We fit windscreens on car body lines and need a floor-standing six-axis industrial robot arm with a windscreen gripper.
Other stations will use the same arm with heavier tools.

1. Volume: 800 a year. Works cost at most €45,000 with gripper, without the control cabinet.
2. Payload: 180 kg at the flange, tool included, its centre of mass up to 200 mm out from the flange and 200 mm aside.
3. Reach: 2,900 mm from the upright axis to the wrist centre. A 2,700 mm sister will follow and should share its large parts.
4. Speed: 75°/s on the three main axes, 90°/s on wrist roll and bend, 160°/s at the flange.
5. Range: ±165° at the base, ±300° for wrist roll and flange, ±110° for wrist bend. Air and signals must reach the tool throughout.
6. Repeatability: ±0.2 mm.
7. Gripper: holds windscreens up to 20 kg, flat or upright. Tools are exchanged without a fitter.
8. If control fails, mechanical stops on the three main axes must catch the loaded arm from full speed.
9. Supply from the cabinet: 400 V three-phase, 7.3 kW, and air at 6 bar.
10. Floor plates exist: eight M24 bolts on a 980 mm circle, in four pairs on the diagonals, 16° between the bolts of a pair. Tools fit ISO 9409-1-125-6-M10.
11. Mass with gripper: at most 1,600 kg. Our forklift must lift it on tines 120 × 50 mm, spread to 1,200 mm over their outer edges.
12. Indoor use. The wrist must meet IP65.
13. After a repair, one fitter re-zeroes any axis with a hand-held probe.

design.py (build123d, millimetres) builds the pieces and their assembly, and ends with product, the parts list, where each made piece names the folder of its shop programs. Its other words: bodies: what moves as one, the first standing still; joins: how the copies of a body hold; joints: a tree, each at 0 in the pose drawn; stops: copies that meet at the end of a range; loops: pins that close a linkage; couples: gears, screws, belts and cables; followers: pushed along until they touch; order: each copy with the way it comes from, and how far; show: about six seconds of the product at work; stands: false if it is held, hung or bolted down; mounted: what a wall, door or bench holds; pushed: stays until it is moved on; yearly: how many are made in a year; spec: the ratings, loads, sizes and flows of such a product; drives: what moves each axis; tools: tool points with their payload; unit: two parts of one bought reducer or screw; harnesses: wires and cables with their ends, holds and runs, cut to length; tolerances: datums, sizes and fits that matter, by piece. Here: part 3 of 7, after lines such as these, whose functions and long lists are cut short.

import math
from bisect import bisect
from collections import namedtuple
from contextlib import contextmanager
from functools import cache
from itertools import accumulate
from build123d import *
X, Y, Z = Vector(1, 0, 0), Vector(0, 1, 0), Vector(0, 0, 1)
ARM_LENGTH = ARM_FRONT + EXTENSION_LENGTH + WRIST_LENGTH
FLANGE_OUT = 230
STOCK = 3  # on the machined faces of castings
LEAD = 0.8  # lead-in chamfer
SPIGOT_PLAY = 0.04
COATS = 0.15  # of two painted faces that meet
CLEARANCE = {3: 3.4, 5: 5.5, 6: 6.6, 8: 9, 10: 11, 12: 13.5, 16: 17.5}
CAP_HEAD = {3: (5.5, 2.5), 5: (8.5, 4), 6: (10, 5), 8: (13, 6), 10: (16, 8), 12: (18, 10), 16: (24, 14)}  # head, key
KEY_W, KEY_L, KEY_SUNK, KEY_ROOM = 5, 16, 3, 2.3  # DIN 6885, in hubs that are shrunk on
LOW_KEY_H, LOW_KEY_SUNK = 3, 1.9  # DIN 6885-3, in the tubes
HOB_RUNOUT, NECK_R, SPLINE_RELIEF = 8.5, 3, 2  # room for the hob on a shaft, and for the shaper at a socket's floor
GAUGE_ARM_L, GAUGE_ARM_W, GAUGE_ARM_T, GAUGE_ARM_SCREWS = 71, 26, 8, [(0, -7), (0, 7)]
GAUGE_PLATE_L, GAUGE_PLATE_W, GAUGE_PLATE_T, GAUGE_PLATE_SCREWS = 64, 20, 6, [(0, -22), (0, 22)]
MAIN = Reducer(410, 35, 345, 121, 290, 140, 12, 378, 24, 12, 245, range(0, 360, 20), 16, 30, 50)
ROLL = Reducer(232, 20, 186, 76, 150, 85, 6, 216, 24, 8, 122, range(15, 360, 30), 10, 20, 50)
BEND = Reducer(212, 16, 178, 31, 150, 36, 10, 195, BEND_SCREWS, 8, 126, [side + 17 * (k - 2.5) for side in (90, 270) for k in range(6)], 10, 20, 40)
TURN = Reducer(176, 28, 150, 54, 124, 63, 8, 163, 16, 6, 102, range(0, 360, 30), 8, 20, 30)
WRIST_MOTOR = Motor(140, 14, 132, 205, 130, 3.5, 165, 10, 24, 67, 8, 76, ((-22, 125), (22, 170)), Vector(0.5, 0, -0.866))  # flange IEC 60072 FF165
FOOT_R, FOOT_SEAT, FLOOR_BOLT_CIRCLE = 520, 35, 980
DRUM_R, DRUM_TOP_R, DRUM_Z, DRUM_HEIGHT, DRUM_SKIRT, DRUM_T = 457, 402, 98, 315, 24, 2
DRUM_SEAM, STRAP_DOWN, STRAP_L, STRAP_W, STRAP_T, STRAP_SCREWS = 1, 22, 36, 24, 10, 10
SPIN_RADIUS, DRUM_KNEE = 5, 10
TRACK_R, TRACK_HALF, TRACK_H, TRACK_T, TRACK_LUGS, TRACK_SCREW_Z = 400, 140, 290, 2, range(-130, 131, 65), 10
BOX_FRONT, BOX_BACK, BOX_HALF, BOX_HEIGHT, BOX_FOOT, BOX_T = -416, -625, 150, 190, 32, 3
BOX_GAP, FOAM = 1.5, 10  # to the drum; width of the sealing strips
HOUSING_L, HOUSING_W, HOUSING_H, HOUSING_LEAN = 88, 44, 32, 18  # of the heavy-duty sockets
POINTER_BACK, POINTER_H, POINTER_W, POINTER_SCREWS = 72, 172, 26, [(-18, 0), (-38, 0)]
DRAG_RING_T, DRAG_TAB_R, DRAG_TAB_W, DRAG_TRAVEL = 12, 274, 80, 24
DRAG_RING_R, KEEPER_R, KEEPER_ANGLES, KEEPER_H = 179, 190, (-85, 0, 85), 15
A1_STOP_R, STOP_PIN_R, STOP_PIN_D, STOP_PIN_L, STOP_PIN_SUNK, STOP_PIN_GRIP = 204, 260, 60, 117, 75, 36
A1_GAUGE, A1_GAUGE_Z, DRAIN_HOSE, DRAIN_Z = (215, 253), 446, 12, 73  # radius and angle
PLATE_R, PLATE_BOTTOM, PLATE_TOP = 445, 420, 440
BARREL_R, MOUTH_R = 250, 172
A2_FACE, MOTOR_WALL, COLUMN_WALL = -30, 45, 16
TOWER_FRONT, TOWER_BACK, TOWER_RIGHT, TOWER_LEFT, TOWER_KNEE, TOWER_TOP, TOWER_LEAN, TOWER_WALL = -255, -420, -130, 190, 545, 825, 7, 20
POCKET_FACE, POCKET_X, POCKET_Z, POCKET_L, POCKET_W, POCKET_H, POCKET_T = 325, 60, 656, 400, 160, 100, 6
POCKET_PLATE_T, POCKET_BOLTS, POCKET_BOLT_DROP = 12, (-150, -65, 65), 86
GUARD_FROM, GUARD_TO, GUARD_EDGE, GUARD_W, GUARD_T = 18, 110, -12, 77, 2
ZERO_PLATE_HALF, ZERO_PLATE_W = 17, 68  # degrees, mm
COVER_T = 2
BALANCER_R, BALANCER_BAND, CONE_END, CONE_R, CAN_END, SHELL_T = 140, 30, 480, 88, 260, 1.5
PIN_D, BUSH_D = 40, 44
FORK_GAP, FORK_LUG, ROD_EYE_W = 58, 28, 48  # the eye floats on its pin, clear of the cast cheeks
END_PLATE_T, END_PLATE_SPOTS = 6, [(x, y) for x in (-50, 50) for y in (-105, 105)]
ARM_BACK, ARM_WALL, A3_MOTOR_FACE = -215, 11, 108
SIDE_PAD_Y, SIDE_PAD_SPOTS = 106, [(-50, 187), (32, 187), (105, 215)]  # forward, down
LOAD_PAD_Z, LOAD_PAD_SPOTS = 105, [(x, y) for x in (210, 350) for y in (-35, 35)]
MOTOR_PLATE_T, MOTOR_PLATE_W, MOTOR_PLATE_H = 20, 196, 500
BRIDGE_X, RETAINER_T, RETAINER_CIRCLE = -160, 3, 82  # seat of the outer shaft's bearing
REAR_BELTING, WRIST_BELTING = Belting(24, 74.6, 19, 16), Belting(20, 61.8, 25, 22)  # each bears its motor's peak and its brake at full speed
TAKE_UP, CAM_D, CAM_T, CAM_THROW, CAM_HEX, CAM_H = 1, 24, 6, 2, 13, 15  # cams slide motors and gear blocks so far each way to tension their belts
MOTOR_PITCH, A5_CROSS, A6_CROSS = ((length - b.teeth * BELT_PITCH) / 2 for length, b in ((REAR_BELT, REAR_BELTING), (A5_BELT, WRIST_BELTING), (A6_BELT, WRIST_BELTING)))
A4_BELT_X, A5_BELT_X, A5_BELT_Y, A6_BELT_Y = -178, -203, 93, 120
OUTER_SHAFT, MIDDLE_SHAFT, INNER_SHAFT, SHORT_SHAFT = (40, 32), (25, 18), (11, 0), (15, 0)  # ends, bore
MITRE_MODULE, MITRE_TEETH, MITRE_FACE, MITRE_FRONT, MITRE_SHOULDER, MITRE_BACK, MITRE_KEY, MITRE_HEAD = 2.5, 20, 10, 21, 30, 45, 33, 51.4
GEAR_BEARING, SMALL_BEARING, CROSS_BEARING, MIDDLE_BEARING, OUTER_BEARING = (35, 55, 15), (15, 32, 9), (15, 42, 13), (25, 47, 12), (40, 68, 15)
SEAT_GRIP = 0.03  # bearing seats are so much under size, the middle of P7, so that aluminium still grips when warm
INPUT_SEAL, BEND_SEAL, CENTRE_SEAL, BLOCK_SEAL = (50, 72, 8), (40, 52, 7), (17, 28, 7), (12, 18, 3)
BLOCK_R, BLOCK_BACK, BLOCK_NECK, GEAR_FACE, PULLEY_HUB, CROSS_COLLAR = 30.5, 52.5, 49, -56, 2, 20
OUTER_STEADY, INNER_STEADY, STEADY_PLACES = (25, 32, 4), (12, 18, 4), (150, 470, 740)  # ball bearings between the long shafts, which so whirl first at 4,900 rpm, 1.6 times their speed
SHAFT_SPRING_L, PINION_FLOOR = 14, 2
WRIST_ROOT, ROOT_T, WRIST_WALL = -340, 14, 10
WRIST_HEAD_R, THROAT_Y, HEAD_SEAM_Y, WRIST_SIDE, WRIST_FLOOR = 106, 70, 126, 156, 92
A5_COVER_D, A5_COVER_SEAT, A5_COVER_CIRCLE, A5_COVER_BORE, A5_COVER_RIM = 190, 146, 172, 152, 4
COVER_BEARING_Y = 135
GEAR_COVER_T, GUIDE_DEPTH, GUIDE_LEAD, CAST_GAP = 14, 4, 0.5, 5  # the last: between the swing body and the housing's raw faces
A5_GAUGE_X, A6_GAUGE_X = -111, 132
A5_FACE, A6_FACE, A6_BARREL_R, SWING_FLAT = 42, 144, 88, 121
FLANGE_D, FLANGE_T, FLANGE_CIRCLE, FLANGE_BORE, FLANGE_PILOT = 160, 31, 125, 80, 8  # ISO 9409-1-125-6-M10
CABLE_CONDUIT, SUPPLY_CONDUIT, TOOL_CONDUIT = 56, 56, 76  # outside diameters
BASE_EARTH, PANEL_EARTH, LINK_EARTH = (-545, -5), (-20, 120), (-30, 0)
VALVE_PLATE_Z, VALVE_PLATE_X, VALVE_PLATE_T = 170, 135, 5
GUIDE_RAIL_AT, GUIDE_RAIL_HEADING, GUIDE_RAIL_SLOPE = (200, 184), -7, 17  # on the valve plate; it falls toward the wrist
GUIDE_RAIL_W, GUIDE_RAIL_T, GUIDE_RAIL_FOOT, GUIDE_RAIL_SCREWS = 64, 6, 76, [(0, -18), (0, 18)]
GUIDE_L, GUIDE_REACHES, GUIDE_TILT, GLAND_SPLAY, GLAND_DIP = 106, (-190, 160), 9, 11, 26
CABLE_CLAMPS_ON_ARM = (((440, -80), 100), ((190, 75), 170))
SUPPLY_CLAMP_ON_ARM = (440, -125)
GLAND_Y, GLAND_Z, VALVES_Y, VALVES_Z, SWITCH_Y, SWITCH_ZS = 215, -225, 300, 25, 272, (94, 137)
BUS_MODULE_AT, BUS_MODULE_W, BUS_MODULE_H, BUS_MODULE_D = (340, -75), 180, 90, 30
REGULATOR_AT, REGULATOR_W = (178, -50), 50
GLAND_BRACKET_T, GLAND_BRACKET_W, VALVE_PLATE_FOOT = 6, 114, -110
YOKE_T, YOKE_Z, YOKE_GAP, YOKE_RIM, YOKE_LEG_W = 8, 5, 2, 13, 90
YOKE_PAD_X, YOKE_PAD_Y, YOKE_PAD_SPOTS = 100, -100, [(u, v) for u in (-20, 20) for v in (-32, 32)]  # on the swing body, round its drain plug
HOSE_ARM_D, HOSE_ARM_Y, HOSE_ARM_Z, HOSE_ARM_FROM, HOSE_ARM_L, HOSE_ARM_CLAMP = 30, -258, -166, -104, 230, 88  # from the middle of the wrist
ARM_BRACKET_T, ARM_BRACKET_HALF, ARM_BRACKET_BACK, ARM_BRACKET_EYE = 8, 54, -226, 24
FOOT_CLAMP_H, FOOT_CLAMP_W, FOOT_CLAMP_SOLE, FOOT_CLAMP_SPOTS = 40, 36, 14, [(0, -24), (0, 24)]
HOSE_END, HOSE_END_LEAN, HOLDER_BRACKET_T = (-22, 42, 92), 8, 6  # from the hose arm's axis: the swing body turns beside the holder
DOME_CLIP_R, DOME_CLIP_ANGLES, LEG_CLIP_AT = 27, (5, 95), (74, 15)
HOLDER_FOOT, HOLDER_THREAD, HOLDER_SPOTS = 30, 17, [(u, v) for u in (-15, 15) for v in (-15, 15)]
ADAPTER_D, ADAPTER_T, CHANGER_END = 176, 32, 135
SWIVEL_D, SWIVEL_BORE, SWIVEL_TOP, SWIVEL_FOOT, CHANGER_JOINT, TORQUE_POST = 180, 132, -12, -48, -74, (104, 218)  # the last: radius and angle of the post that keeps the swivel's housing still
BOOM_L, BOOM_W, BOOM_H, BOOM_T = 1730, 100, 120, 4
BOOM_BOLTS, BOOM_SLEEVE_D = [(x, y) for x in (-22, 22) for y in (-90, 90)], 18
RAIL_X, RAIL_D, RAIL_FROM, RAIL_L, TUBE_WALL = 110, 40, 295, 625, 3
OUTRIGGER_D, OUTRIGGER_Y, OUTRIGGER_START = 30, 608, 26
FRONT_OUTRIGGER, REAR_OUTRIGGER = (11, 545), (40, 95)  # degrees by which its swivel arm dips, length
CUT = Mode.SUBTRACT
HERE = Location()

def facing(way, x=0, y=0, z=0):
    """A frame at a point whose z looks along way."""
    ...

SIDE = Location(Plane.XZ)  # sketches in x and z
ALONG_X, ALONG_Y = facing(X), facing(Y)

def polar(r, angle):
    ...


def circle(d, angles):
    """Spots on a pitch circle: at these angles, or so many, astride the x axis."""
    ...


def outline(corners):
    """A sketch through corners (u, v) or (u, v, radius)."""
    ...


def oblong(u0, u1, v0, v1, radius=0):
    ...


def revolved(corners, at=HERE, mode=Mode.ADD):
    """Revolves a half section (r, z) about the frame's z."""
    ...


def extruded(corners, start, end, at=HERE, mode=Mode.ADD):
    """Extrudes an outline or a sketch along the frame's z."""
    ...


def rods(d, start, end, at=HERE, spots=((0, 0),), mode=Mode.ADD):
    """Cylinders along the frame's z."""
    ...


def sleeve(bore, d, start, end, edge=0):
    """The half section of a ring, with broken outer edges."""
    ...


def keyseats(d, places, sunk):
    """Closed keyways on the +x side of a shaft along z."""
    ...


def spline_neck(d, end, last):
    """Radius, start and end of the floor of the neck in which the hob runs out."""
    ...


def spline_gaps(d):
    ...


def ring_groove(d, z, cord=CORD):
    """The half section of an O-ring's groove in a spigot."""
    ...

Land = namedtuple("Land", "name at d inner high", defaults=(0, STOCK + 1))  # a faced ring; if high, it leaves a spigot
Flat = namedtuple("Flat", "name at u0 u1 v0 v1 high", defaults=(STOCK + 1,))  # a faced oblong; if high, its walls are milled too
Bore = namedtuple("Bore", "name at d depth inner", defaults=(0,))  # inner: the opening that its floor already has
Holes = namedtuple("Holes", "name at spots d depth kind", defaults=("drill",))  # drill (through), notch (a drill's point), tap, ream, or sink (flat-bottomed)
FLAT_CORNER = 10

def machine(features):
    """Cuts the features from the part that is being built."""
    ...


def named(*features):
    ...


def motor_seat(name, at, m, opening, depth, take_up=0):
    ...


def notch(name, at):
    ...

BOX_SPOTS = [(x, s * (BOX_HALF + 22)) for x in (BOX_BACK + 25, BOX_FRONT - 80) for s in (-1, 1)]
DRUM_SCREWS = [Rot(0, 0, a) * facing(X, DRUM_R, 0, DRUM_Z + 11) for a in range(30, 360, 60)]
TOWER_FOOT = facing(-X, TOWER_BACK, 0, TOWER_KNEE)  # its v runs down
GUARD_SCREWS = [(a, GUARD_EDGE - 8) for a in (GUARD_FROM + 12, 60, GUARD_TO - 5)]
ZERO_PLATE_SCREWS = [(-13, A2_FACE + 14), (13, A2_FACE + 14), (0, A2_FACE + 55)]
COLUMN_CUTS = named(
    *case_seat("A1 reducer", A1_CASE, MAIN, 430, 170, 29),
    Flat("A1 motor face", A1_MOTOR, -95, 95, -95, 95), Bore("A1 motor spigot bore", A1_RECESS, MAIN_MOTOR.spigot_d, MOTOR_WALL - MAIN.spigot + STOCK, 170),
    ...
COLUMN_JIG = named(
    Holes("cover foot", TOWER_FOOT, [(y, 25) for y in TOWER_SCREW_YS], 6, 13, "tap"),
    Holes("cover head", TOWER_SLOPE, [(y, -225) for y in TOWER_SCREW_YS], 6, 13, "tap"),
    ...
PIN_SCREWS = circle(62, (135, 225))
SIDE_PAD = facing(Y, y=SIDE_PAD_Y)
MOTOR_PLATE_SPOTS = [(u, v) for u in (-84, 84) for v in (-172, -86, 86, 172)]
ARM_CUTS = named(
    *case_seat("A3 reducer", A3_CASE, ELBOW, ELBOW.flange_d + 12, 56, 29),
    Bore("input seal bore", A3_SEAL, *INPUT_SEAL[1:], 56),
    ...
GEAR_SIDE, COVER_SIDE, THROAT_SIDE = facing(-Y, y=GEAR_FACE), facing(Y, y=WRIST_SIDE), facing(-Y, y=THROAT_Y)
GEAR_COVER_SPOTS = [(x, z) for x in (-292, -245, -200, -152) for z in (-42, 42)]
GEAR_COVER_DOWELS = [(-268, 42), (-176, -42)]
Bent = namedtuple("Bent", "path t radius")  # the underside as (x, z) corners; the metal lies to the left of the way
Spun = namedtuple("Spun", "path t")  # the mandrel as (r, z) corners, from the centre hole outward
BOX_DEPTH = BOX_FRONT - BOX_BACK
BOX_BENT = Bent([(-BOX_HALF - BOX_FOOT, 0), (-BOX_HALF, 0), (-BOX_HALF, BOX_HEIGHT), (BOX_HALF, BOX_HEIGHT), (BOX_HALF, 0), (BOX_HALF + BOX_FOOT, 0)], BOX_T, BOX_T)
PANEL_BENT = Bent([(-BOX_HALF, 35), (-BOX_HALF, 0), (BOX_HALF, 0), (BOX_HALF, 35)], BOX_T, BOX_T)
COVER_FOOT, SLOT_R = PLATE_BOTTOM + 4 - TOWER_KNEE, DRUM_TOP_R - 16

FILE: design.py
COVER_BENT = Bent([(COVER_FOOT, -60), (COVER_FOOT, 0), (0, 0), polar(TOWER_TOP - TOWER_KNEE - 8, -TOWER_LEAN)], COVER_T, COVER_T)
VALVE_BENT = Bent([(VALVE_PLATE_X + VALVE_PLATE_T, VALVE_PLATE_FOOT - VALVE_PLATE_Z), (VALVE_PLATE_X + VALVE_PLATE_T, 0), (470, 0)], VALVE_PLATE_T, 6)
GLAND_FACE = facing(X, VALVE_PLATE_X + GLAND_BRACKET_T, GLAND_Y, GLAND_Z)
GLAND_FOOT, GLAND_BALL, GLAND_SEAT = GLAND_FACE * Pos(0, 0, -GLAND_BRACKET_T) * Rot(180, 0, 0), 16, 38
GLAND_SLEEVE = Pos((GLAND_FOOT * Pos(0, 0, GLAND_BALL)).position) * Rot(0, 0, -GLAND_SPLAY) * Rot(0, -GLAND_DIP, 0) * facing(-X)
GUIDE_RAIL = Pos(*GUIDE_RAIL_AT, VALVE_PLATE_Z + VALVE_PLATE_T) * Rot(0, 0, GUIDE_RAIL_HEADING)

GUIDE_PADS = [Pos(math.copysign(GUIDE_RAIL_FOOT / 2, reach), 0) * Rot(0, GUIDE_RAIL_SLOPE, 0) * Pos(reach, 0, GUIDE_RAIL_T) for reach in GUIDE_REACHES]
GUIDE_AXES = [GUIDE_RAIL * pad * Pos(0, 0, HOLDER_FOOT + TOOL_CONDUIT / 2) * Rot(0, -GUIDE_TILT, 0) * facing(X) for pad in GUIDE_PADS]
GUIDE_RAIL_ENDS = [tuple((pad * Pos(side * 28, 0, -GUIDE_RAIL_T)).position)[::2] for pad, side in zip(GUIDE_PADS, (-1, 1))]
GUIDE_RAIL_BENT = Bent([GUIDE_RAIL_ENDS[0], (-GUIDE_RAIL_FOOT / 2, 0), (GUIDE_RAIL_FOOT / 2, 0), GUIDE_RAIL_ENDS[1]], GUIDE_RAIL_T, 8)
GLAND_BENT = Bent([(SIDE_PAD_SPOTS[0][0] - 18, 0), (GLAND_FACE.position.X, 0), (GLAND_FACE.position.X, GLAND_Y - SIDE_PAD_Y + 75)], GLAND_BRACKET_T, 8)
HOLDER_FACE_X = HOSE_END[0] + HOLDER_FOOT + TOOL_CONDUIT / 2
HOLDER_BENT = Bent([(HOLDER_FACE_X, HOSE_END[2] + 25), (HOLDER_FACE_X, FOOT_CLAMP_H), (HOSE_ARM_CLAMP + FOOT_CLAMP_W / 2, FOOT_CLAMP_H)], HOLDER_BRACKET_T, HOLDER_BRACKET_T)
ARM_BRACKET = GEAR_SIDE * Pos(0, 0, GEAR_COVER_T)
ARM_BRACKET_RISE = ARM_BRACKET.position.Y - HOSE_ARM_Y
ARM_BRACKET_BENT = Bent([(ARM_BRACKET_BACK, 0), (HOSE_ARM_FROM, 0), (HOSE_ARM_FROM, ARM_BRACKET_RISE + ARM_BRACKET_EYE)], ARM_BRACKET_T, 10)
DRUM_PATH = [(DRUM_TOP_R, DRUM_Z + DRUM_HEIGHT), (DRUM_R, DRUM_Z + DRUM_SKIRT), (DRUM_R, DRUM_Z + COATS)]  # its inside
DRUM_LEAN = math.degrees(math.atan2(DRUM_R - DRUM_TOP_R, DRUM_HEIGHT - DRUM_SKIRT))
ON_SEAM = Pos(DRUM_TOP_R, 0, DRUM_Z + DRUM_HEIGHT) * Rot(0, -DRUM_LEAN, 0) * facing(X, z=-STRAP_DOWN)
SEAM_SCREWS = [Rot(0, 0, seam + side * math.degrees(STRAP_SCREWS / DRUM_TOP_R)) * ON_SEAM for seam in (0, 180) for side in (-1, 1)]
STRAP = ON_SEAM * Pos(0, 0, -STRAP_T - STRAP_L ** 2 / (8 * DRUM_TOP_R))  # its ends lie on the cone
CONE_SPUN = Spun([(50, 0), (CONE_R, 0), (BALANCER_R, CONE_END - BALANCER_BAND - 1)], SHELL_T)
CAN_SPUN = Spun([(20, 0), (BALANCER_R, 0), (BALANCER_R, CAN_END - BALANCER_BAND - 1)], SHELL_T)
DRUM_JIG = [Holes("screw", at * Pos(0, 0, DRUM_T), [(0, 0)], 7.5, 4) for at in DRUM_SCREWS + SEAM_SCREWS if at.position.Y > 0]
STRAP_JIG = [Holes("screw", STRAP.inverse() * at, [(0, 0)], 6, STRAP_T + 3, "tap") for at in SEAM_SCREWS[:2]]
CONE_SPOTS = circle(122, 4)
CLINCH_HOLE, RIVET_HOLE = 8.7, 9  # for M6 nuts in thin walls
PANEL_SCREWS = [(40, 24), (150, 24)]  # height, distance from the panel's face
POWER_SOCKET_AT, POWER_SOCKET_SCREWS, SOCKET_WINDOW = (60, 38), [(-52, 0), (52, 0)], oblong(-41, 41, -19, 19, 3)
PANEL_PORTS = {"Data socket": (60, 90), "Air coupling": (-70, 38), "Bus socket": (-70, 90), "Drain port": (-25, DRAIN_Z - FOOT_SEAT)}
PANEL_GAP = BOX_T + 0.5  # above and below it, for the seals
BOX_ROOF = Pos(0, 0, BOX_HEIGHT + BOX_T)
SPARE_HOUSINGS = [facing(X, BOX_HALF + BOX_T, 125, 120) * Rot(0, 0, 90 + HOUSING_LEAN), BOX_ROOF * Pos(20, 150)]  # for an added axis and a second energy supply
SPARE_PORTS = [(-105, 125), (-105, 172)]
POINTER, POINTER_BENT = BOX_ROOF * Pos(0, POINTER_BACK), Bent([(-48, 0), (0, 0), (0, POINTER_H)], BOX_T, BOX_T)
VALVE_FACE = facing(X, VALVE_PLATE_X + VALVE_PLATE_T, 0, -VALVE_PLATE_Z)
VALVE_SCREWS, SWITCH_SCREWS, GLAND_SCREWS = [(-55, 0), (55, 0)], [(-35, 0), (35, 0)], [(-58, 0), (58, 0)]
BUS_MODULE_SCREWS, REGULATOR_SCREWS = [(-70, 0), (20, 0)], [(0, -16), (0, 16)]
VALVE_UNITS = [("Valve terminal", (VALVES_Y, VALVES_Z), VALVE_SCREWS), *(("Vacuum ejector", (SWITCH_Y, z), SWITCH_SCREWS) for z in SWITCH_ZS),
               ("Bus module", BUS_MODULE_AT, BUS_MODULE_SCREWS), ("Filter regulator", REGULATOR_AT, REGULATOR_SCREWS)]
GAUGE_ARM_JIG = [Holes("cartridge", Pos(GAUGE_ARM_L, 0, GAUGE_ARM_T), [(0, 0)], 8, GAUGE_ARM_T + 3, "tap"), Holes("screws", Pos(0, 0, GAUGE_ARM_T), GAUGE_ARM_SCREWS, CLEARANCE[5], GAUGE_ARM_T + 1)]
GAUGE_PLATE_JIG = [Holes("cartridge", Pos(0, 0, GAUGE_PLATE_T), [(0, 0)], 8, GAUGE_PLATE_T + 3, "tap"), Holes("screws", Pos(0, 0, GAUGE_PLATE_T), GAUGE_PLATE_SCREWS, CLEARANCE[5], GAUGE_PLATE_T + 1)]
BOOM_PAD_YS, BOOM_PAD_T, BOOM_PAD_SPOTS = (-155, 70), 8, circle(70, 4)


def shifted(spots, u, v):
    return [(u + a, v + b) for a, b in spots]


def strip(path, t, radius):
    """The section of a sheet that lies to the left of a path (to its right, if t is negative), bent to an inside radius."""
    near, far = [], []
    for k, point in enumerate(path):
        ways = [(Vector(b) - Vector(a)).normalized() for a, b in zip(path[max(k - 1, 0):k + 1], path[max(k, 1):k + 2])]
        before, after = (Vector(-way.Y, way.X) for way in (ways[0], ways[-1]))
        other = tuple(Vector(point) + (before + after) * (t / (1 + before.dot(after))))[:2]
        far_is_inside = before.cross(after).Z * t > 0
        near.append((*point, radius + abs(t) * far_is_inside) if len(ways) == 2 else point)
        far.append((*other, radius + abs(t) * (not far_is_inside)) if len(ways) == 2 else other)
    return near + far[::-1]


def bent(sheet, y0, y1):
    extruded(strip(*sheet), -y1, -y0, SIDE)


def spun(shell, hole=0, spots=()):
    with BuildPart() as part:
        revolved(strip(shell.path, -shell.t, SPIN_RADIUS))
        if hole:
            rods(hole, -5, 1, spots=spots, mode=CUT)
    return part.part


def make_cable_drum():
    """One of two halves, which come off sideways to reach the conduits."""
    with BuildPart() as drum:
        revolved([*strip(DRUM_PATH, DRUM_T, DRUM_KNEE)[:-1], (DRUM_TOP_R + DRUM_T / math.cos(math.radians(DRUM_LEAN)), DRUM_Z + DRUM_HEIGHT)])
        extruded(oblong(-500, 500, -500, DRUM_SEAM / 2), 0, 500, mode=CUT)  # seams
        machine(DRUM_JIG)
    return drum.part


def make_drum_strap():
    with BuildPart() as strap:
        extruded(oblong(-STRAP_L / 2, STRAP_L / 2, -STRAP_W / 2, STRAP_W / 2, 3), 0, STRAP_T)
        machine(STRAP_JIG)
    return strap.part


def make_balancer_cone():
    return spun(CONE_SPUN, CLEARANCE[6], CONE_SPOTS)


def make_balancer_can():
    return spun(CAN_SPUN, CLEARANCE[8], END_PLATE_SPOTS)


def make_balancer_end_plate():
    with BuildPart() as plate:
        rods(2 * (BALANCER_R + SHELL_T), 0, END_PLATE_T)
        extruded(oblong(-BALANCER_R - 6, BALANCER_R + 6, -65, 65, 20), 0, END_PLATE_T)
        rods(CLEARANCE[8], 0, END_PLATE_T, spots=END_PLATE_SPOTS, mode=CUT)
    return plate.part


def drum_r(z):
    """Outside radius of the drum's cone at a height."""
    return DRUM_R + DRUM_T - (z - DRUM_Z - DRUM_SKIRT) * math.tan(math.radians(DRUM_LEAN))


BOX = Pos(BOX_FRONT, 0, FOOT_SEAT) * Rot(0, 0, 90)
BOX_MATE = [(DRUM_R + STOCK + 2, FOOT_SEAT - 1), (DRUM_R + STOCK + 2, FOOT_SEAT + 10), (DRUM_R + DRUM_T, DRUM_Z + DRUM_SKIRT)]  # rim and skirt, (r, z)


def make_connector_box():
    """Its front edge follows the base's rim and the drum."""
    roof = FOOT_SEAT + BOX_HEIGHT
    side = [(-math.sqrt((r + BOX_GAP) ** 2 - BOX_HALF ** 2), z) for r, z in (*BOX_MATE, (drum_r(roof - BOX_T), roof - BOX_T))]
    with BuildPart() as box:
        bent(BOX_BENT, 0, BOX_DEPTH)
        rods(2 * (drum_r(roof) + BOX_GAP), roof - 0.1, roof + BOX_T, BOX.inverse(), mode=CUT)
        extruded([*side, (0, side[-1][1]), (0, side[0][1])], -200, 200, BOX.inverse() * SIDE, CUT)
        rods(7.5, -200, 200, ALONG_X, [(BOX_DEPTH - back, up) for up, back in PANEL_SCREWS], CUT)
        rods(7.5, 0, BOX_T, spots=[(y, BOX_FRONT - x) for x, y in BOX_SPOTS], mode=CUT)
        rods(20.5, -BOX_T, 0, BOX_ROOF, SPARE_PORTS, CUT)
        rods(CLINCH_HOLE, -BOX_T, 0, POINTER, POINTER_SCREWS, CUT)
        for at in SPARE_HOUSINGS:
            extruded(SOCKET_WINDOW, -BOX_T, 0, at, CUT)
            rods(CLINCH_HOLE, -BOX_T, 0, at, POWER_SOCKET_SCREWS, CUT)
    return box.part


def make_a1_pointer():
    """Stands on the box and points at the column's rim, for bringing A1 near its zero by eye."""
    half = POINTER_W / 2
    with BuildPart() as pointer:
        bent(POINTER_BENT, -half, half)
        extruded([(4 - half, POINTER_H), (half, POINTER_H - POINTER_W), (half, POINTER_H)], -2 * BOX_T, 0, ALONG_X, CUT)
        rods(CLEARANCE[6], 0, BOX_T, spots=POINTER_SCREWS, mode=CUT)
    return pointer.part


def make_box_seal():
    """As it stands before the drum squeezes it by 3."""
    half, high, top = BOX_HALF + BOX_T, BOX_HEIGHT + BOX_T, FOOT_SEAT + BOX_HEIGHT + 2 * FOAM
    mate = [*BOX_MATE, (drum_r(top), top)]
    with BuildPart() as seal:
        bent(Bent([(-half, 2 * BOX_T), (-half, high), (half, high), (half, 2 * BOX_T)], FOAM, 2 * BOX_T), -30, 60)
        revolved([*((r - 3, z) for r, z in mate), *((r + FOAM - 1, z) for r, z in mate[::-1])], BOX.inverse(), Mode.INTERSECT)
    return seal.part


def make_panel_seal():
    """A channel that grips the panel's edge, with a foam bead that box or base squeezes by 1.5."""
    with BuildPart() as seal:
        extruded(oblong(0, PANEL_GAP + 1.5, -2, BOX_T + 2), 1 - BOX_HALF, BOX_HALF - 1, ALONG_X)
        for z in (-2, BOX_T):
            extruded(oblong(-7, 0, z, z + 2), 2 * BOX_T - BOX_HALF, BOX_HALF - 2 * BOX_T, ALONG_X)
    return seal.part


PANEL_JIG = [*(Holes("box screws", facing(X * s, s * BOX_HALF), [(up, s * back) for up, back in PANEL_SCREWS], CLINCH_HOLE, BOX_T + 2) for s in (-1, 1)),
             Holes("socket screws", facing(-Z, *POWER_SOCKET_AT), POWER_SOCKET_SCREWS, CLINCH_HOLE, BOX_T + 2)]


def make_connector_panel():
    with BuildPart() as panel:
        bent(PANEL_BENT, PANEL_GAP, BOX_HEIGHT - PANEL_GAP)
        extruded(SOCKET_WINDOW, -1, 4, Pos(*POWER_SOCKET_AT), CUT)
        rods(20.5, 0, BOX_T, spots=PANEL_PORTS.values(), mode=CUT)
        rods(CLEARANCE[8], 0, BOX_T, spots=[PANEL_EARTH], mode=CUT)
        machine(PANEL_JIG)
    return panel.part


TOWER_COVER = TOWER_FOOT * Rot(0, 0, -90)


def make_tower_cover():
    with BuildPart() as cover:
        bent(COVER_BENT, TOWER_RIGHT + 1, TOWER_LEFT - 1)
        rods(2 * SLOT_R, PLATE_BOTTOM, PLATE_TOP, TOWER_COVER.inverse(), mode=CUT)  # its foot keeps the conduits off the drum
        for y in (TOWER_RIGHT, TOWER_LEFT):
            extruded(oblong(TOWER_BACK - 5, TOWER_FRONT, y - TOWER_WALL - 3, y + TOWER_WALL + 3), PLATE_BOTTOM, PLATE_BOTTOM + 14, TOWER_COVER.inverse(), CUT)
        for holes in (COLUMN_JIG["cover foot"], COLUMN_JIG["cover head"]):
            rods(7.5, -1, 4, TOWER_COVER.inverse() * holes.at, holes.spots, CUT)
    return cover.part


def flat_piece(corners, t, hole, spots):
    """A plate with holes of one size."""
    with BuildPart() as plate:
        extruded(corners, 0, t)
        rods(hole, 0, t, spots=spots, mode=CUT)
    return plate.part


def make_outlet_plate():
    """Sits astride the supply hose where it leaves the tower."""
    foot, top, front = -PLATE_TOP - 5, -530, -305
    return flat_piece([(TOWER_BACK, foot, 3), (TOWER_BACK, top, 3), (front, top, 3), (front, foot, 3), (-320, foot, 3), (-320, -508, 30), (-388, -508, 30), (-388, foot, 3)],
                      COVER_T, 7.5, COLUMN_JIG["outlet screws"].spots)


def rolled(start, end, y0, y1, screws, r=BARREL_R, t=GUARD_T):
    """Sheet that is rolled about the y axis."""
    revolve(Rot(0, -start, 0) * outline(oblong(r, r + t, y0, y1)), Axis((0, 0, 0), -Y), end - start)
    for angle, y in screws:
        rods(7, r - 2, r + 5, Rot(0, -angle, 0) * facing(X, y=y), mode=CUT)


def make_guard_strip():
    with BuildPart() as guard:
        rolled(GUARD_FROM, GUARD_TO, GUARD_EDGE - GUARD_W, GUARD_EDGE, GUARD_SCREWS)
    return guard.part


def make_cable_track():
    """The two conduits roll along it as A1 turns, and spare the drum."""
    with BuildPart() as track:
        rolled(-TRACK_HALF, TRACK_HALF, 0, TRACK_H, [(a, TRACK_SCREW_Z) for a in TRACK_LUGS], TRACK_R, TRACK_T)
    return track.part


def make_zero_plate():
    with BuildPart() as shield:
        for x in (BARREL_R - 15, BARREL_R + 5):
            with BuildSketch(Plane.YZ.offset(x)), Locations((A2_FACE + 2, 0)):
                Ellipse(ZERO_PLATE_W, x * math.tan(math.radians(ZERO_PLATE_HALF)))
        loft()
    with BuildPart() as plate:
        rolled(-ZERO_PLATE_HALF - 1, ZERO_PLATE_HALF + 1, A2_FACE + 2, A2_FACE + 4 + ZERO_PLATE_W, ZERO_PLATE_SCREWS)
        add(shield.part, mode=Mode.INTERSECT)
    return plate.part


def make_valve_plate():
    with BuildPart() as plate:
        bent(VALVE_BENT, -155, 375)
        extruded([(100, 125), (165, 125, 3), (165, -60, 12), (380, -60, 20), (405, -156), (100, -156)], -500, 10, mode=CUT)
        extruded([(230, 376), (471, 376), (471, 20), (350, 100, 40), (230, 130, 20)], -10, 10, mode=CUT)
        rods(CLEARANCE[10], 0, VALVE_PLATE_T, spots=LOAD_PAD_SPOTS, mode=CUT)
        rods(CLEARANCE[6], -10, 5, VALVE_FACE, [spot for _, at, screws in VALVE_UNITS for spot in shifted(screws, *at)], CUT)
        rods(CLEARANCE[8], 0, VALVE_PLATE_T, spots=[*(spot for spot, _ in CABLE_CLAMPS_ON_ARM), SUPPLY_CLAMP_ON_ARM], mode=CUT)
        rods(CLEARANCE[8], -VALVE_PLATE_T, 0, Pos(0, 0, -VALVE_PLATE_Z) * GUIDE_RAIL, GUIDE_RAIL_SCREWS, CUT)
    return plate.part


def make_guide_rail():
    """Carries both hose guides; its slope lays the conduit down on the wrist."""
    with BuildPart() as rail:
        bent(GUIDE_RAIL_BENT, -GUIDE_RAIL_W / 2, GUIDE_RAIL_W / 2)
        rods(CLEARANCE[8], 0, GUIDE_RAIL_T, spots=GUIDE_RAIL_SCREWS, mode=CUT)
        for pad in GUIDE_PADS:
            rods(CLEARANCE[6], -GUIDE_RAIL_T, 0, pad, HOLDER_SPOTS, CUT)
    return rail.part


def make_gland_bracket():
    """Anchors the tool hose on the arm's three side pads."""
    top, foot, back = -GLAND_Z - GLAND_BRACKET_W / 2, -GLAND_Z + GLAND_BRACKET_W / 2, GLAND_BENT.path[0][0]
    with BuildPart() as bracket:
        bent(GLAND_BENT, top, foot)
        extruded([(back, top + 38), (100, foot), (back, foot)], 0, GLAND_BRACKET_T, mode=CUT)
        rods(CLEARANCE[8], 0, GLAND_BRACKET_T, spots=SIDE_PAD_SPOTS, mode=CUT)
        rods(64, -GLAND_BRACKET_T, 0, SIDE_PAD.inverse() * GLAND_FACE, mode=CUT)
        rods(CLEARANCE[6], -GLAND_BRACKET_T, 0, SIDE_PAD.inverse() * GLAND_FACE, GLAND_SCREWS, CUT)
    return bracket.part


def make_yoke():
    """Stands round the tool flange without touching it, and keeps the swivel's housing from turning."""
    half, heel, post = YOKE_LEG_W / 2 + 6, YOKE_PAD_Y - YOKE_T - 8, polar(*TORQUE_POST)
    with BuildSketch() as plan:
        Circle(FLANGE_D / 2 + YOKE_GAP + YOKE_RIM)
        add(outline([(half, -40), (post[0] - 14, -40, 8), (post[0] - 14, post[1] - 14, 20), (-half, heel, 20), (half, heel, 8)][::-1]))
        Circle(FLANGE_D / 2 + YOKE_GAP, mode=CUT)
    return flat_piece(plan.sketch, YOKE_T, CLEARANCE[8], [post])


LEG_CLIP = Holes("clip screw", facing(Z, *LEG_CLIP_AT, YOKE_T), [(0, 0)], 6, YOKE_T + 3, "tap")


def make_yoke_leg():
    with BuildPart() as leg:
        add(flat_piece(oblong(-34, FLANGE_OUT - YOKE_Z - YOKE_T - YOKE_PAD_X, -YOKE_LEG_W / 2, YOKE_LEG_W / 2, 4), YOKE_T, CLEARANCE[8], YOKE_PAD_SPOTS))
        rods(32, 0, YOKE_T, mode=CUT)  # the drain plug passes
        machine([LEG_CLIP])
    return leg.part


def make_hose_arm_bracket():
    """Lies under the gear cover's four front screws, and holds the hose arm outside the swing body's sweep."""
    half, eye, relief = ARM_BRACKET_HALF, ARM_BRACKET_EYE, HOSE_ARM_FROM - 24
    low, top = HOSE_ARM_Z - eye, ARM_BRACKET_RISE + eye
    leg = outline([(half, 0), (half, 45, 40), (HOSE_ARM_Z + eye / 2, top, eye), (low, top, eye - 4), (low, ARM_BRACKET_RISE - eye / 2, eye), (-40, 85, 30), (6, 50, 20), (6, 0)])
    with BuildPart() as bracket:
        bent(ARM_BRACKET_BENT, low, half)
        extruded(oblong(ARM_BRACKET_BACK, relief, low, -half), 0, ARM_BRACKET_T, mode=CUT)
        extruded(outline(oblong(low, half, 0, top)) - leg, relief, HOSE_ARM_FROM, ALONG_X, CUT)
        extruded(oblong(-212, -140, -29, 29, 6), 0, ARM_BRACKET_T, mode=CUT)  # leaves the gear block's screws, cam and nipple free
        rods(CLEARANCE[6], 0, ARM_BRACKET_T, spots=GEAR_COVER_SPOTS[4:], mode=CUT)
    return bracket.part


HOSE_END_SCREWS = Holes("holder screws", facing(-X, HOLDER_FACE_X, *HOSE_END[1:]) * Rot(0, 0, -90), HOLDER_SPOTS, CLEARANCE[6], HOLDER_BRACKET_T + 1)


def make_holder_bracket():
    """Stands on the hose arm's outer clamp, which slides and turns on the tube to aim the holder."""
    side = HOSE_END[1] - 26
    with BuildPart() as bracket:
        bent(HOLDER_BENT, -36, HOSE_END[1] + 26)
        extruded([(-37, FOOT_CLAMP_H + 22), (-36, FOOT_CLAMP_H + 22), (side, HOSE_END[2] - 20, 12), (side, 130), (-37, 130)], 0, 200, ALONG_X, CUT)
        rods(CLEARANCE[8], 0, 60, spots=shifted(FOOT_CLAMP_SPOTS, HOSE_ARM_CLAMP, 0), mode=CUT)
        machine([HOSE_END_SCREWS])
    return bracket.part


def make_drag_ring():
    """Trailing stop of A1: the column's pin pushes the dog on its tab against either buffer."""
    with BuildSketch() as plan:
        Circle(DRAG_RING_R)
        add(outline(oblong(-DRAG_TAB_R, 0, -DRAG_TAB_W / 2, DRAG_TAB_W / 2, 5)))
        fillet(plan.vertices().filter_by(lambda v: -180 < v.X < -160), 6)
        Circle(MAIN.carrier_d / 2 + 0.2, mode=CUT)
    with BuildPart() as ring:
        extrude(plan.sketch, DRAG_RING_T)
    return ring.part


def make_bearing_retainer():
    with BuildSketch() as plan:
        Circle(RETAINER_CIRCLE / 2 + 8)
        Circle(OUTER_BEARING[1] / 2 - 3, mode=CUT)
    return flat_piece(plan.sketch, RETAINER_T, CLEARANCE[6], ARM_CUTS["bridge screws"].spots)


def make_gauge_arm():
    with BuildPart() as arm:
        extruded(oblong(-9, GAUGE_ARM_L + 10, -GAUGE_ARM_W / 2, GAUGE_ARM_W / 2, 4), 0, GAUGE_ARM_T)
        machine(GAUGE_ARM_JIG)
    return arm.part


def make_gauge_plate():
    with BuildPart() as plate:
        extruded(oblong(-GAUGE_PLATE_W / 2, GAUGE_PLATE_W / 2, -GAUGE_PLATE_L / 2, GAUGE_PLATE_L / 2, FLAT_CORNER - 1), 0, GAUGE_PLATE_T)
        machine(GAUGE_PLATE_JIG)
    return plate.part


def make_pocket_plate():
    """Welded to a fork pocket. The tine lifts the pocket, so the screws below it pull and the top edge bears."""
    spots = sorted({*COLUMN_CUTS["near pocket screws"].spots, *COLUMN_CUTS["far pocket screws"].spots})
    return flat_piece(oblong(-POCKET_L / 2, POCKET_L / 2, -24, POCKET_BOLT_DROP + POCKET_H / 2 + 4, 6), POCKET_PLATE_T, CLEARANCE[16], spots)


def make_boom_pad():
    with BuildPart() as pad:
        extruded(oblong(-36, 36, -36, 36, 8), 0, BOOM_PAD_T)
        rods(CLEARANCE[6] + 1, 0, BOOM_PAD_T, spots=BOOM_PAD_SPOTS, mode=CUT)
        rods(36, 0, BOOM_PAD_T, mode=CUT)
    return pad.part


# ======== Sawn pieces ========
POCKET_CUTS = [Holes("room for screw heads", facing(X, POCKET_W / 2), [(0, u) for u in POCKET_BOLTS[:2]], 27, POCKET_T + 1),
               Holes("hanging holes", facing(-Y, y=-POCKET_H / 2), [(0, s * (POCKET_L / 2 - 20)) for s in (-1, 1)], 8, POCKET_H + 1)]  # for plating
POCKET_SLOTS, POCKET_SLOT_W, POCKET_SLOT_L = (-25, 25), 22, 180
BOOM_CUTS = [Holes("changer bolts", facing(Y, y=BOOM_H / 2), BOOM_BOLTS, CLEARANCE[10], BOOM_T + 1),
             Holes("sleeves", facing(-Y, y=-BOOM_H / 2), BOOM_BOLTS, BOOM_SLEEVE_D + 0.5, BOOM_T + 1),
             Holes("pad screws", facing(X, BOOM_W / 2), [spot for y in BOOM_PAD_YS for spot in shifted(BOOM_PAD_SPOTS, 0, -y)], RIVET_HOLE, BOOM_T + 1),
             Holes("locating holes", facing(X, BOOM_W / 2), [(0, -y) for y in BOOM_PAD_YS], 20, BOOM_T + 1)]


def box_tube(w, h, wall, length):
    extruded(oblong(-w / 2, w / 2, -h / 2, h / 2, 2 * wall), -length / 2, length / 2)
    extruded(oblong(wall - w / 2, w / 2 - wall, wall - h / 2, h / 2 - wall, wall), -length, length, mode=CUT)


def make_fork_pocket():
    with BuildSketch() as slots:
        with Locations([(x, 0) for x in POCKET_SLOTS]):
            SlotOverall(POCKET_SLOT_L, POCKET_SLOT_W, rotation=90)
    with BuildPart() as pocket:
        box_tube(POCKET_W, POCKET_H, POCKET_T, POCKET_L)
        extruded(slots.sketch, 0, POCKET_H, ALONG_Y, CUT)
        machine(POCKET_CUTS)
    return pocket.part


def make_boom():
    with BuildPart() as boom:
        box_tube(BOOM_W, BOOM_H, BOOM_T, BOOM_L)
        machine(BOOM_CUTS)
    return boom.part


def turned(section, *features):
    with BuildPart() as part:
        revolved(section)
        machine(features)
    return part.part


def make_boom_sleeve():
    """Leads a changer bolt's force to the boom's top wall."""
    return turned(sleeve(CLEARANCE[10], BOOM_SLEEVE_D, 0, BOOM_H - BOOM_T + 1))


def make_rail_tube():
    return turned(sleeve(RAIL_D - 2 * TUBE_WALL, RAIL_D, 0, RAIL_L))


def make_hose_arm():
    return turned(sleeve(HOSE_ARM_D - 2 * TUBE_WALL, HOSE_ARM_D, 0, HOSE_ARM_L))


def make_front_outrigger():
    return turned(sleeve(OUTRIGGER_D - 2 * TUBE_WALL, OUTRIGGER_D, 0, FRONT_OUTRIGGER[1]))


def make_rear_outrigger():
    return turned(sleeve(OUTRIGGER_D - 2 * TUBE_WALL, OUTRIGGER_D, 0, REAR_OUTRIGGER[1]))


Shaft = namedtuple("Shaft", "d bore start end keys collar collar_d splines cones track", defaults=((), (), ()))  # journals are ground between k5 and m5
# splines: their end of the shaft and their last; cones: the ends of the collar, 0 or 1, over which a seal or bearing slides; track: hardened for a seal's lip
SHAFT_OVER, SHAFT_STOCK, SHRUNK, SLIDING = 0.01, 1, -0.02, 0.04
GLUE_GAP, SKIM, RING_PLAY = 0.03, 0.05, 0.02  # under the inner rings that are glued on the tube and on the bar, and round an outer ring that slides
SPLINE_LEAD, SPLINE_LEAD_L, CONE_SLOPE = 0.4, 2, 0.25
MOTOR_FACE_X = ARM_BACK - MOTOR_PLATE_T
A4_SOCKET_X = ARM_LENGTH + WRIST_ROOT - ROLL.length

A4_END, A5_END, A6_END, A6_START = A4_SOCKET_X + 28, ARM_LENGTH - A5_CROSS - MITRE_FRONT, ARM_LENGTH - A6_CROSS - MITRE_FRONT - PINION_FLOOR, MOTOR_FACE_X - 27
BLOCK_SEAL_X, CENTRE_SEAL_Y = ARM_LENGTH - A5_CROSS + BLOCK_R, A5_FACE - BEND.spigot + CENTRE_SEAL[2]  # their backs
A4_SHAFT = Shaft(*OUTER_SHAFT, A4_BELT_X - 12, A4_END, [A4_BELT_X], (BRIDGE_X + OUTER_BEARING[2], A4_END - 50), OUTER_SHAFT[0] + SHAFT_STOCK, [(A4_END, A4_END - 32)])
A5_SHAFT = Shaft(*MIDDLE_SHAFT, MOTOR_FACE_X + WRIST_MOTOR.spigot, A5_END, [A5_BELT_X], (A5_BELT_X + REAR_BELTING.face / 2, STEADY_PLACES[0]), MIDDLE_SHAFT[0] + SHAFT_STOCK, [(A5_END, A5_END - 28)])
A6_SHAFT = Shaft(*INNER_SHAFT, A6_START, A6_END, [], (A6_START + 44, A6_END - 27.5), INNER_STEADY[0] - SKIM, [(A6_START, A6_START + 32), (A6_END, A6_END - 16)],
                 (0, 1), (BLOCK_SEAL_X - 10, BLOCK_SEAL_X + 2))  # a spring in the motor keeps it on the pinion's floor
BLOCK_TOPS = {axis: y - WRIST_BELTING.face / 2 - PULLEY_HUB for axis, y in (("A5", A5_BELT_Y), ("A6", A6_BELT_Y))}
A5_CROSS_SHAFT = Shaft(*SHORT_SHAFT, MITRE_FRONT, A5_BELT_Y + WRIST_BELTING.face / 2, (MITRE_KEY, A5_BELT_Y - PULLEY_HUB), (MITRE_BACK, BLOCK_TOPS["A5"] - CROSS_BEARING[2]), CROSS_COLLAR)
A6_CROSS_SHAFT = Shaft(*SHORT_SHAFT, MITRE_FRONT, A6_BELT_Y + WRIST_BELTING.face / 2, (MITRE_KEY, A6_BELT_Y - PULLEY_HUB), (MITRE_BACK, BLOCK_TOPS["A6"] - CROSS_BEARING[2]), CROSS_COLLAR)
CENTRE_SHAFT = Shaft(*SHORT_SHAFT, -MITRE_BACK, COVER_BEARING_Y + SMALL_BEARING[2], (-MITRE_KEY, A6_BELT_Y), (-MITRE_FRONT, A6_BELT_Y - WRIST_BELTING.face / 2), CENTRE_SEAL[0],
                     cones=(1,), track=(CENTRE_SEAL_Y - 12, CENTRE_SEAL_Y + 4))
Journal = namedtuple("Journal", "end inward r shoulder cone")


def journals(s):
    for k, (end, inward) in enumerate(((s.start, 1), (s.end, -1))):
        d = s.d - GLUE_GAP if end in dict(s.splines) else s.d + SHAFT_OVER
        yield Journal(end, inward, d / 2, s.collar[k], (k in s.cones) * (s.collar_d - d) / 2 / CONE_SLOPE)


def key_sunk(s):
    return LOW_KEY_SUNK if s.bore else KEY_SUNK


def shaft(s):
    hole = (s.bore + RING_PLAY) / 2 if s.bore else 0  # the tube comes honed to H8
    near, far = ([(hole, j.end), (j.r - SPLINE_LEAD, j.end), (j.r, j.end + j.inward * SPLINE_LEAD_L), (j.r, j.shoulder),
                  (s.collar_d / 2, j.shoulder + j.inward * j.cone)] for j in journals(s))
    with BuildPart() as part:
        revolved(near + far[::-1])
        if s.keys:
            keyseats(s.d, s.keys, key_sunk(s))
        for span in s.splines:
            extruded(spline_gaps(s.d), *sorted(span), mode=CUT)
            floor, low, high = spline_neck(s.d, *span)
            revolved(oblong(floor, floor + 3 * NECK_R, low - NECK_R, high + NECK_R, NECK_R), mode=CUT)
    return part.part


def make_a4_shaft():
    return shaft(A4_SHAFT)


def make_a5_shaft():
    return shaft(A5_SHAFT)


def make_a6_shaft():
    return shaft(A6_SHAFT)


def make_a5_cross_shaft():
    return shaft(A5_CROSS_SHAFT)


def make_a6_cross_shaft():
    return shaft(A6_CROSS_SHAFT)


def make_centre_shaft():
    return shaft(CENTRE_SHAFT)


# ======== Turned pieces: outside and inside profiles (r, z), both with z rising ========
Turned = namedtuple("Turned", "outside inside")
SMALL_SEAT, COVER_INSIDE, COVER_RING_Y = COVER_BEARING_Y + SMALL_BEARING[2] + 1, 138, 142
COVER_SPIGOT_R, PIN_R, PIN_L, PIN_HEAD = (A5_COVER_BORE - SPIGOT_PLAY) / 2, (PIN_D - SPIGOT_PLAY) / 2, FORK_GAP + 2 * FORK_LUG, 6
SMALL_SEAT_R = (SMALL_BEARING[1] + RING_PLAY) / 2  # the cover slides on and off its bearing
A5_COVER = Turned([(22, COVER_BEARING_Y), (23, COVER_BEARING_Y + 1), (23, COVER_INSIDE), (COVER_SPIGOT_R - 1, COVER_INSIDE), (COVER_SPIGOT_R, COVER_INSIDE + 1),
                   (COVER_SPIGOT_R, A5_COVER_SEAT), (A5_COVER_D / 2, A5_COVER_SEAT), (A5_COVER_D / 2, A5_COVER_SEAT + A5_COVER_RIM), (77, A5_COVER_SEAT + A5_COVER_RIM), (77, WRIST_SIDE - 1.5), (75.5, WRIST_SIDE)],
                  [(SMALL_SEAT_R + 0.5, COVER_BEARING_Y), (SMALL_SEAT_R, COVER_BEARING_Y + 0.5), (SMALL_SEAT_R, SMALL_SEAT), (12.5, SMALL_SEAT),
                   (12.5, SMALL_SEAT + 3), (0, SMALL_SEAT + 3), (0, WRIST_SIDE)])
TOOL_FLANGE = Turned([(FLANGE_D / 2 - 1, -FLANGE_T), (FLANGE_D / 2, 1 - FLANGE_T), (FLANGE_D / 2, -1), (FLANGE_D / 2 - 1, 0)],
                     [(TURN.carrier_d / 2 + LEAD, -FLANGE_T), (TURN.carrier_d / 2, LEAD - FLANGE_T), (TURN.carrier_d / 2, FLANGE_PILOT - FLANGE_T),
                      (FLANGE_BORE / 2, FLANGE_PILOT - FLANGE_T), (FLANGE_BORE / 2, -LEAD), (FLANGE_BORE / 2 + LEAD, 0)])
ADAPTER_SPIGOT_R = (FLANGE_BORE - SPIGOT_PLAY) / 2
ADAPTER = Turned([(ADAPTER_D / 2 - 1, -ADAPTER_T), (ADAPTER_D / 2, 1 - ADAPTER_T), (ADAPTER_D / 2, -1), (ADAPTER_D / 2 - 1, 0), (ADAPTER_SPIGOT_R, 0), (ADAPTER_SPIGOT_R, 5), (ADAPTER_SPIGOT_R - 1, 6)],
                 [(21, -ADAPTER_T), (20, 1 - ADAPTER_T), (20, 6)])
BALANCER_PIN = Turned([(PIN_R - 1, -PIN_L), (PIN_R, 2 - PIN_L), (PIN_R, 0), (38, 0), (38, PIN_HEAD - 1), (37, PIN_HEAD)], [(0, -PIN_L), (0, PIN_HEAD)])
STOP_PIN = Turned(sleeve(0, STOP_PIN_D - SPIGOT_PLAY, -STOP_PIN_L, STOP_PIN_SUNK, 1)[1:-1],
                  [(13, -STOP_PIN_L), (13, STOP_PIN_SUNK - STOP_PIN_GRIP), (CLEARANCE[16] / 2, STOP_PIN_SUNK - STOP_PIN_GRIP), (CLEARANCE[16] / 2, STOP_PIN_SUNK)])  # its socket takes the blow, the screw its weight
POST = Turned([(11.5, 0), (12, 0.5), (12, VALVE_PLATE_Z - LOAD_PAD_Z - 0.5), (11.5, VALVE_PLATE_Z - LOAD_PAD_Z)], [(5.5, 0), (5.5, VALVE_PLATE_Z - LOAD_PAD_Z)])
A5_COVER_CUTS = [Holes("screws", facing(Z, z=A5_COVER_SEAT + A5_COVER_RIM), circle(A5_COVER_CIRCLE, 24), CLEARANCE[6], A5_COVER_RIM + 0.5),
                 Holes("jacking threads", facing(Z, z=A5_COVER_SEAT + A5_COVER_RIM), circle(A5_COVER_CIRCLE, (90, 270)), 5, A5_COVER_RIM + 2, "tap"),
                 Bore("dish", facing(Z, z=WRIST_SIDE), 112, 2)]
FLANGE_CUTS = named(
    Holes("carrier screws", HERE, circle(TURN.out_circle, [-a for a in TURN.out_angles]), CLEARANCE[TURN.out_m], FLANGE_T),
    Holes("carrier screw heads", HERE, circle(TURN.out_circle, [-a for a in TURN.out_angles]), 15, 9, "sink"),
    Holes("tool screws", HERE, circle(FLANGE_CIRCLE, range(15, 360, 60)), 10, FLANGE_T + 3, "tap"),
    Holes("pin hole", HERE, circle(FLANGE_CIRCLE, [45]), 10, 12, "ream"), notch("A6 notch", facing(-Y, 0, -FLANGE_D / 2, A6_GAUGE_X + GAUGE_ARM_L - FLANGE_OUT)))
ADAPTER_FACE = facing(-Z, z=-ADAPTER_T)
ADAPTER_CUTS = named(
    Holes("flange screws", ADAPTER_FACE, FLANGE_CUTS["tool screws"].spots, CLEARANCE[10], ADAPTER_T + 1),
    Holes("flange screw heads", ADAPTER_FACE, FLANGE_CUTS["tool screws"].spots, 18, 18, "sink"),
    Holes("changer screws", ADAPTER_FACE, circle(100, range(45, 360, 60)), 10, 22, "tap"),
    Holes("pin hole", ADAPTER_FACE, FLANGE_CUTS["pin hole"].spots, 10.05, ADAPTER_T + 1, "ream"))


def from_lathe(piece, *features):
    return turned(piece.outside + piece.inside[::-1], *features)


def make_a5_cover():
    with BuildPart() as cover:
        add(from_lathe(A5_COVER, *A5_COVER_CUTS))
        revolved(ring_groove(A5_COVER_BORE, COVER_RING_Y), mode=CUT)
    return cover.part


def make_tool_flange():
    return from_lathe(TOOL_FLANGE, *FLANGE_CUTS.values())


def make_tool_adapter():
    return from_lathe(ADAPTER, *ADAPTER_CUTS.values())


PIN_JIG = [Holes("screws", facing(Z, z=PIN_HEAD), PIN_SCREWS, CLEARANCE[6], PIN_HEAD + 1)]


def make_balancer_pin():
    return from_lathe(BALANCER_PIN, *PIN_JIG)


def make_stop_pin():
    return from_lathe(STOP_PIN)


def make_valve_plate_post():
    return from_lathe(POST)


# ======== Milled pieces: an outline, a height and the features ========
Milled = namedtuple("Milled", "corners start end features")
PLATE_BACK = facing(Z, z=MOTOR_PLATE_T)
WRIST_MOTOR_SEATS = {axis: PLATE_BACK * Pos(0, k * MOTOR_PITCH, 0) for axis, k in (("A4", -1), ("A6", 0), ("A5", 1))}
PLATE_BEARING_Z = MOTOR_PLATE_T - WRIST_MOTOR.spigot - 0.1 - MIDDLE_BEARING[2]  # the A6 motor's spigot shuts the outer ring in
MOTOR_PLATE = Milled(oblong(-MOTOR_PLATE_W / 2, MOTOR_PLATE_W / 2, -MOTOR_PLATE_H / 2, MOTOR_PLATE_H / 2, 45), 0, MOTOR_PLATE_T, named(
    *(f for axis, at in WRIST_MOTOR_SEATS.items() for f in motor_seat(axis, at, WRIST_MOTOR, 0, MOTOR_PLATE_T + 3, TAKE_UP * (axis != "A6"))),
    *(Bore(f"{axis} pulley hole", WRIST_MOTOR_SEATS[axis] * Pos(0, 0, -4), 80, MOTOR_PLATE_T - 3.5) for axis in ("A4", "A5")),
    Bore("shaft bearing seat", PLATE_BACK * Pos(0, 0, -4), MIDDLE_BEARING[1] - SEAT_GRIP, MOTOR_PLATE_T - 4 - PLATE_BEARING_Z), Holes("shaft hole", facing(Z, z=PLATE_BEARING_Z), [(0, 0)], 40, PLATE_BEARING_Z + 0.5, "sink"),
    Holes("cam screws", PLATE_BACK, [(45, side * (MOTOR_PITCH - (WRIST_MOTOR.flange + CAM_D) / 2)) for side in (-1, 1)], 6, 13, "tap"),
    Holes("screws", PLATE_BACK, MOTOR_PLATE_SPOTS, CLEARANCE[8], MOTOR_PLATE_T + 1)))
BLOCK_SOLE, BLOCK_HALF, BLOCK_SPOTS = GEAR_FACE - GUIDE_DEPTH, BLOCK_R - SPIGOT_PLAY, [(-41, z) for z in (-20, 0, 20)]
BLOCK_FOOT, BLOCK_TAIL = facing(-Z, z=BLOCK_SOLE), facing(-X, -BLOCK_BACK)
GUIDE_FLOOR, GUIDE_TAIL, GEAR_COVER_BACK = facing(-Z, z=GUIDE_DEPTH), -A5_CROSS - BLOCK_BACK - 2 * TAKE_UP, facing(Z, z=GEAR_COVER_T)
BLOCK_SLOTS = [spot for x in (A5_CROSS, A6_CROSS) for spot in shifted(BLOCK_SPOTS, -x, 0)]
GEAR_COVER = Milled([(-305, -52, 8), (-149, -52, 10), (-112.5, 0, 39), (-149, 52, 10), (-305, 52, 8)], 0, GEAR_COVER_T, named(  # its channel keeps both blocks on the A4 axis as they slide
    Flat("guide channel", GUIDE_FLOOR, GUIDE_TAIL, 2 * TAKE_UP + FLAT_CORNER - A6_CROSS, -BLOCK_R, BLOCK_R, GUIDE_DEPTH),
    Land("guide channel's end", GUIDE_FLOOR * Pos(2 * TAKE_UP - A6_CROSS, 0), 2 * BLOCK_R, 0, GUIDE_DEPTH),
    Holes("guide channel's corners", facing(-Z), [(GUIDE_TAIL + FLAT_CORNER / 2, s * (BLOCK_R - FLAT_CORNER / 2)) for s in (-1, 1)], 15, GUIDE_DEPTH, "sink"),
    Holes("dowel holes", facing(-Z), [(u, -v) for u, v in GEAR_COVER_DOWELS], 6.05, GEAR_COVER_T + 1, "ream"),
    Holes("cam screws", GEAR_COVER_BACK, [(BLOCK_SPOTS[1][0] + (CAP_HEAD[6][0] + CAM_D) / 2 - x, -CAM_THROW) for x in (A5_CROSS, A6_CROSS)], 6, GEAR_COVER_T - 2, "tap"),
    Holes("grease nipples", GEAR_COVER_BACK, [(12 - x, 0) for x in (A5_CROSS, A6_CROSS)], 6, GEAR_COVER_T - 2, "tap"),
    Holes("screws", GEAR_COVER_BACK, GEAR_COVER_SPOTS, CLEARANCE[6], GEAR_COVER_T + 1)))
CAM_HOLE = Holes("screw", facing(Z, z=CAM_H), [(0, 0)], 6.2, CAM_H + 0.5)
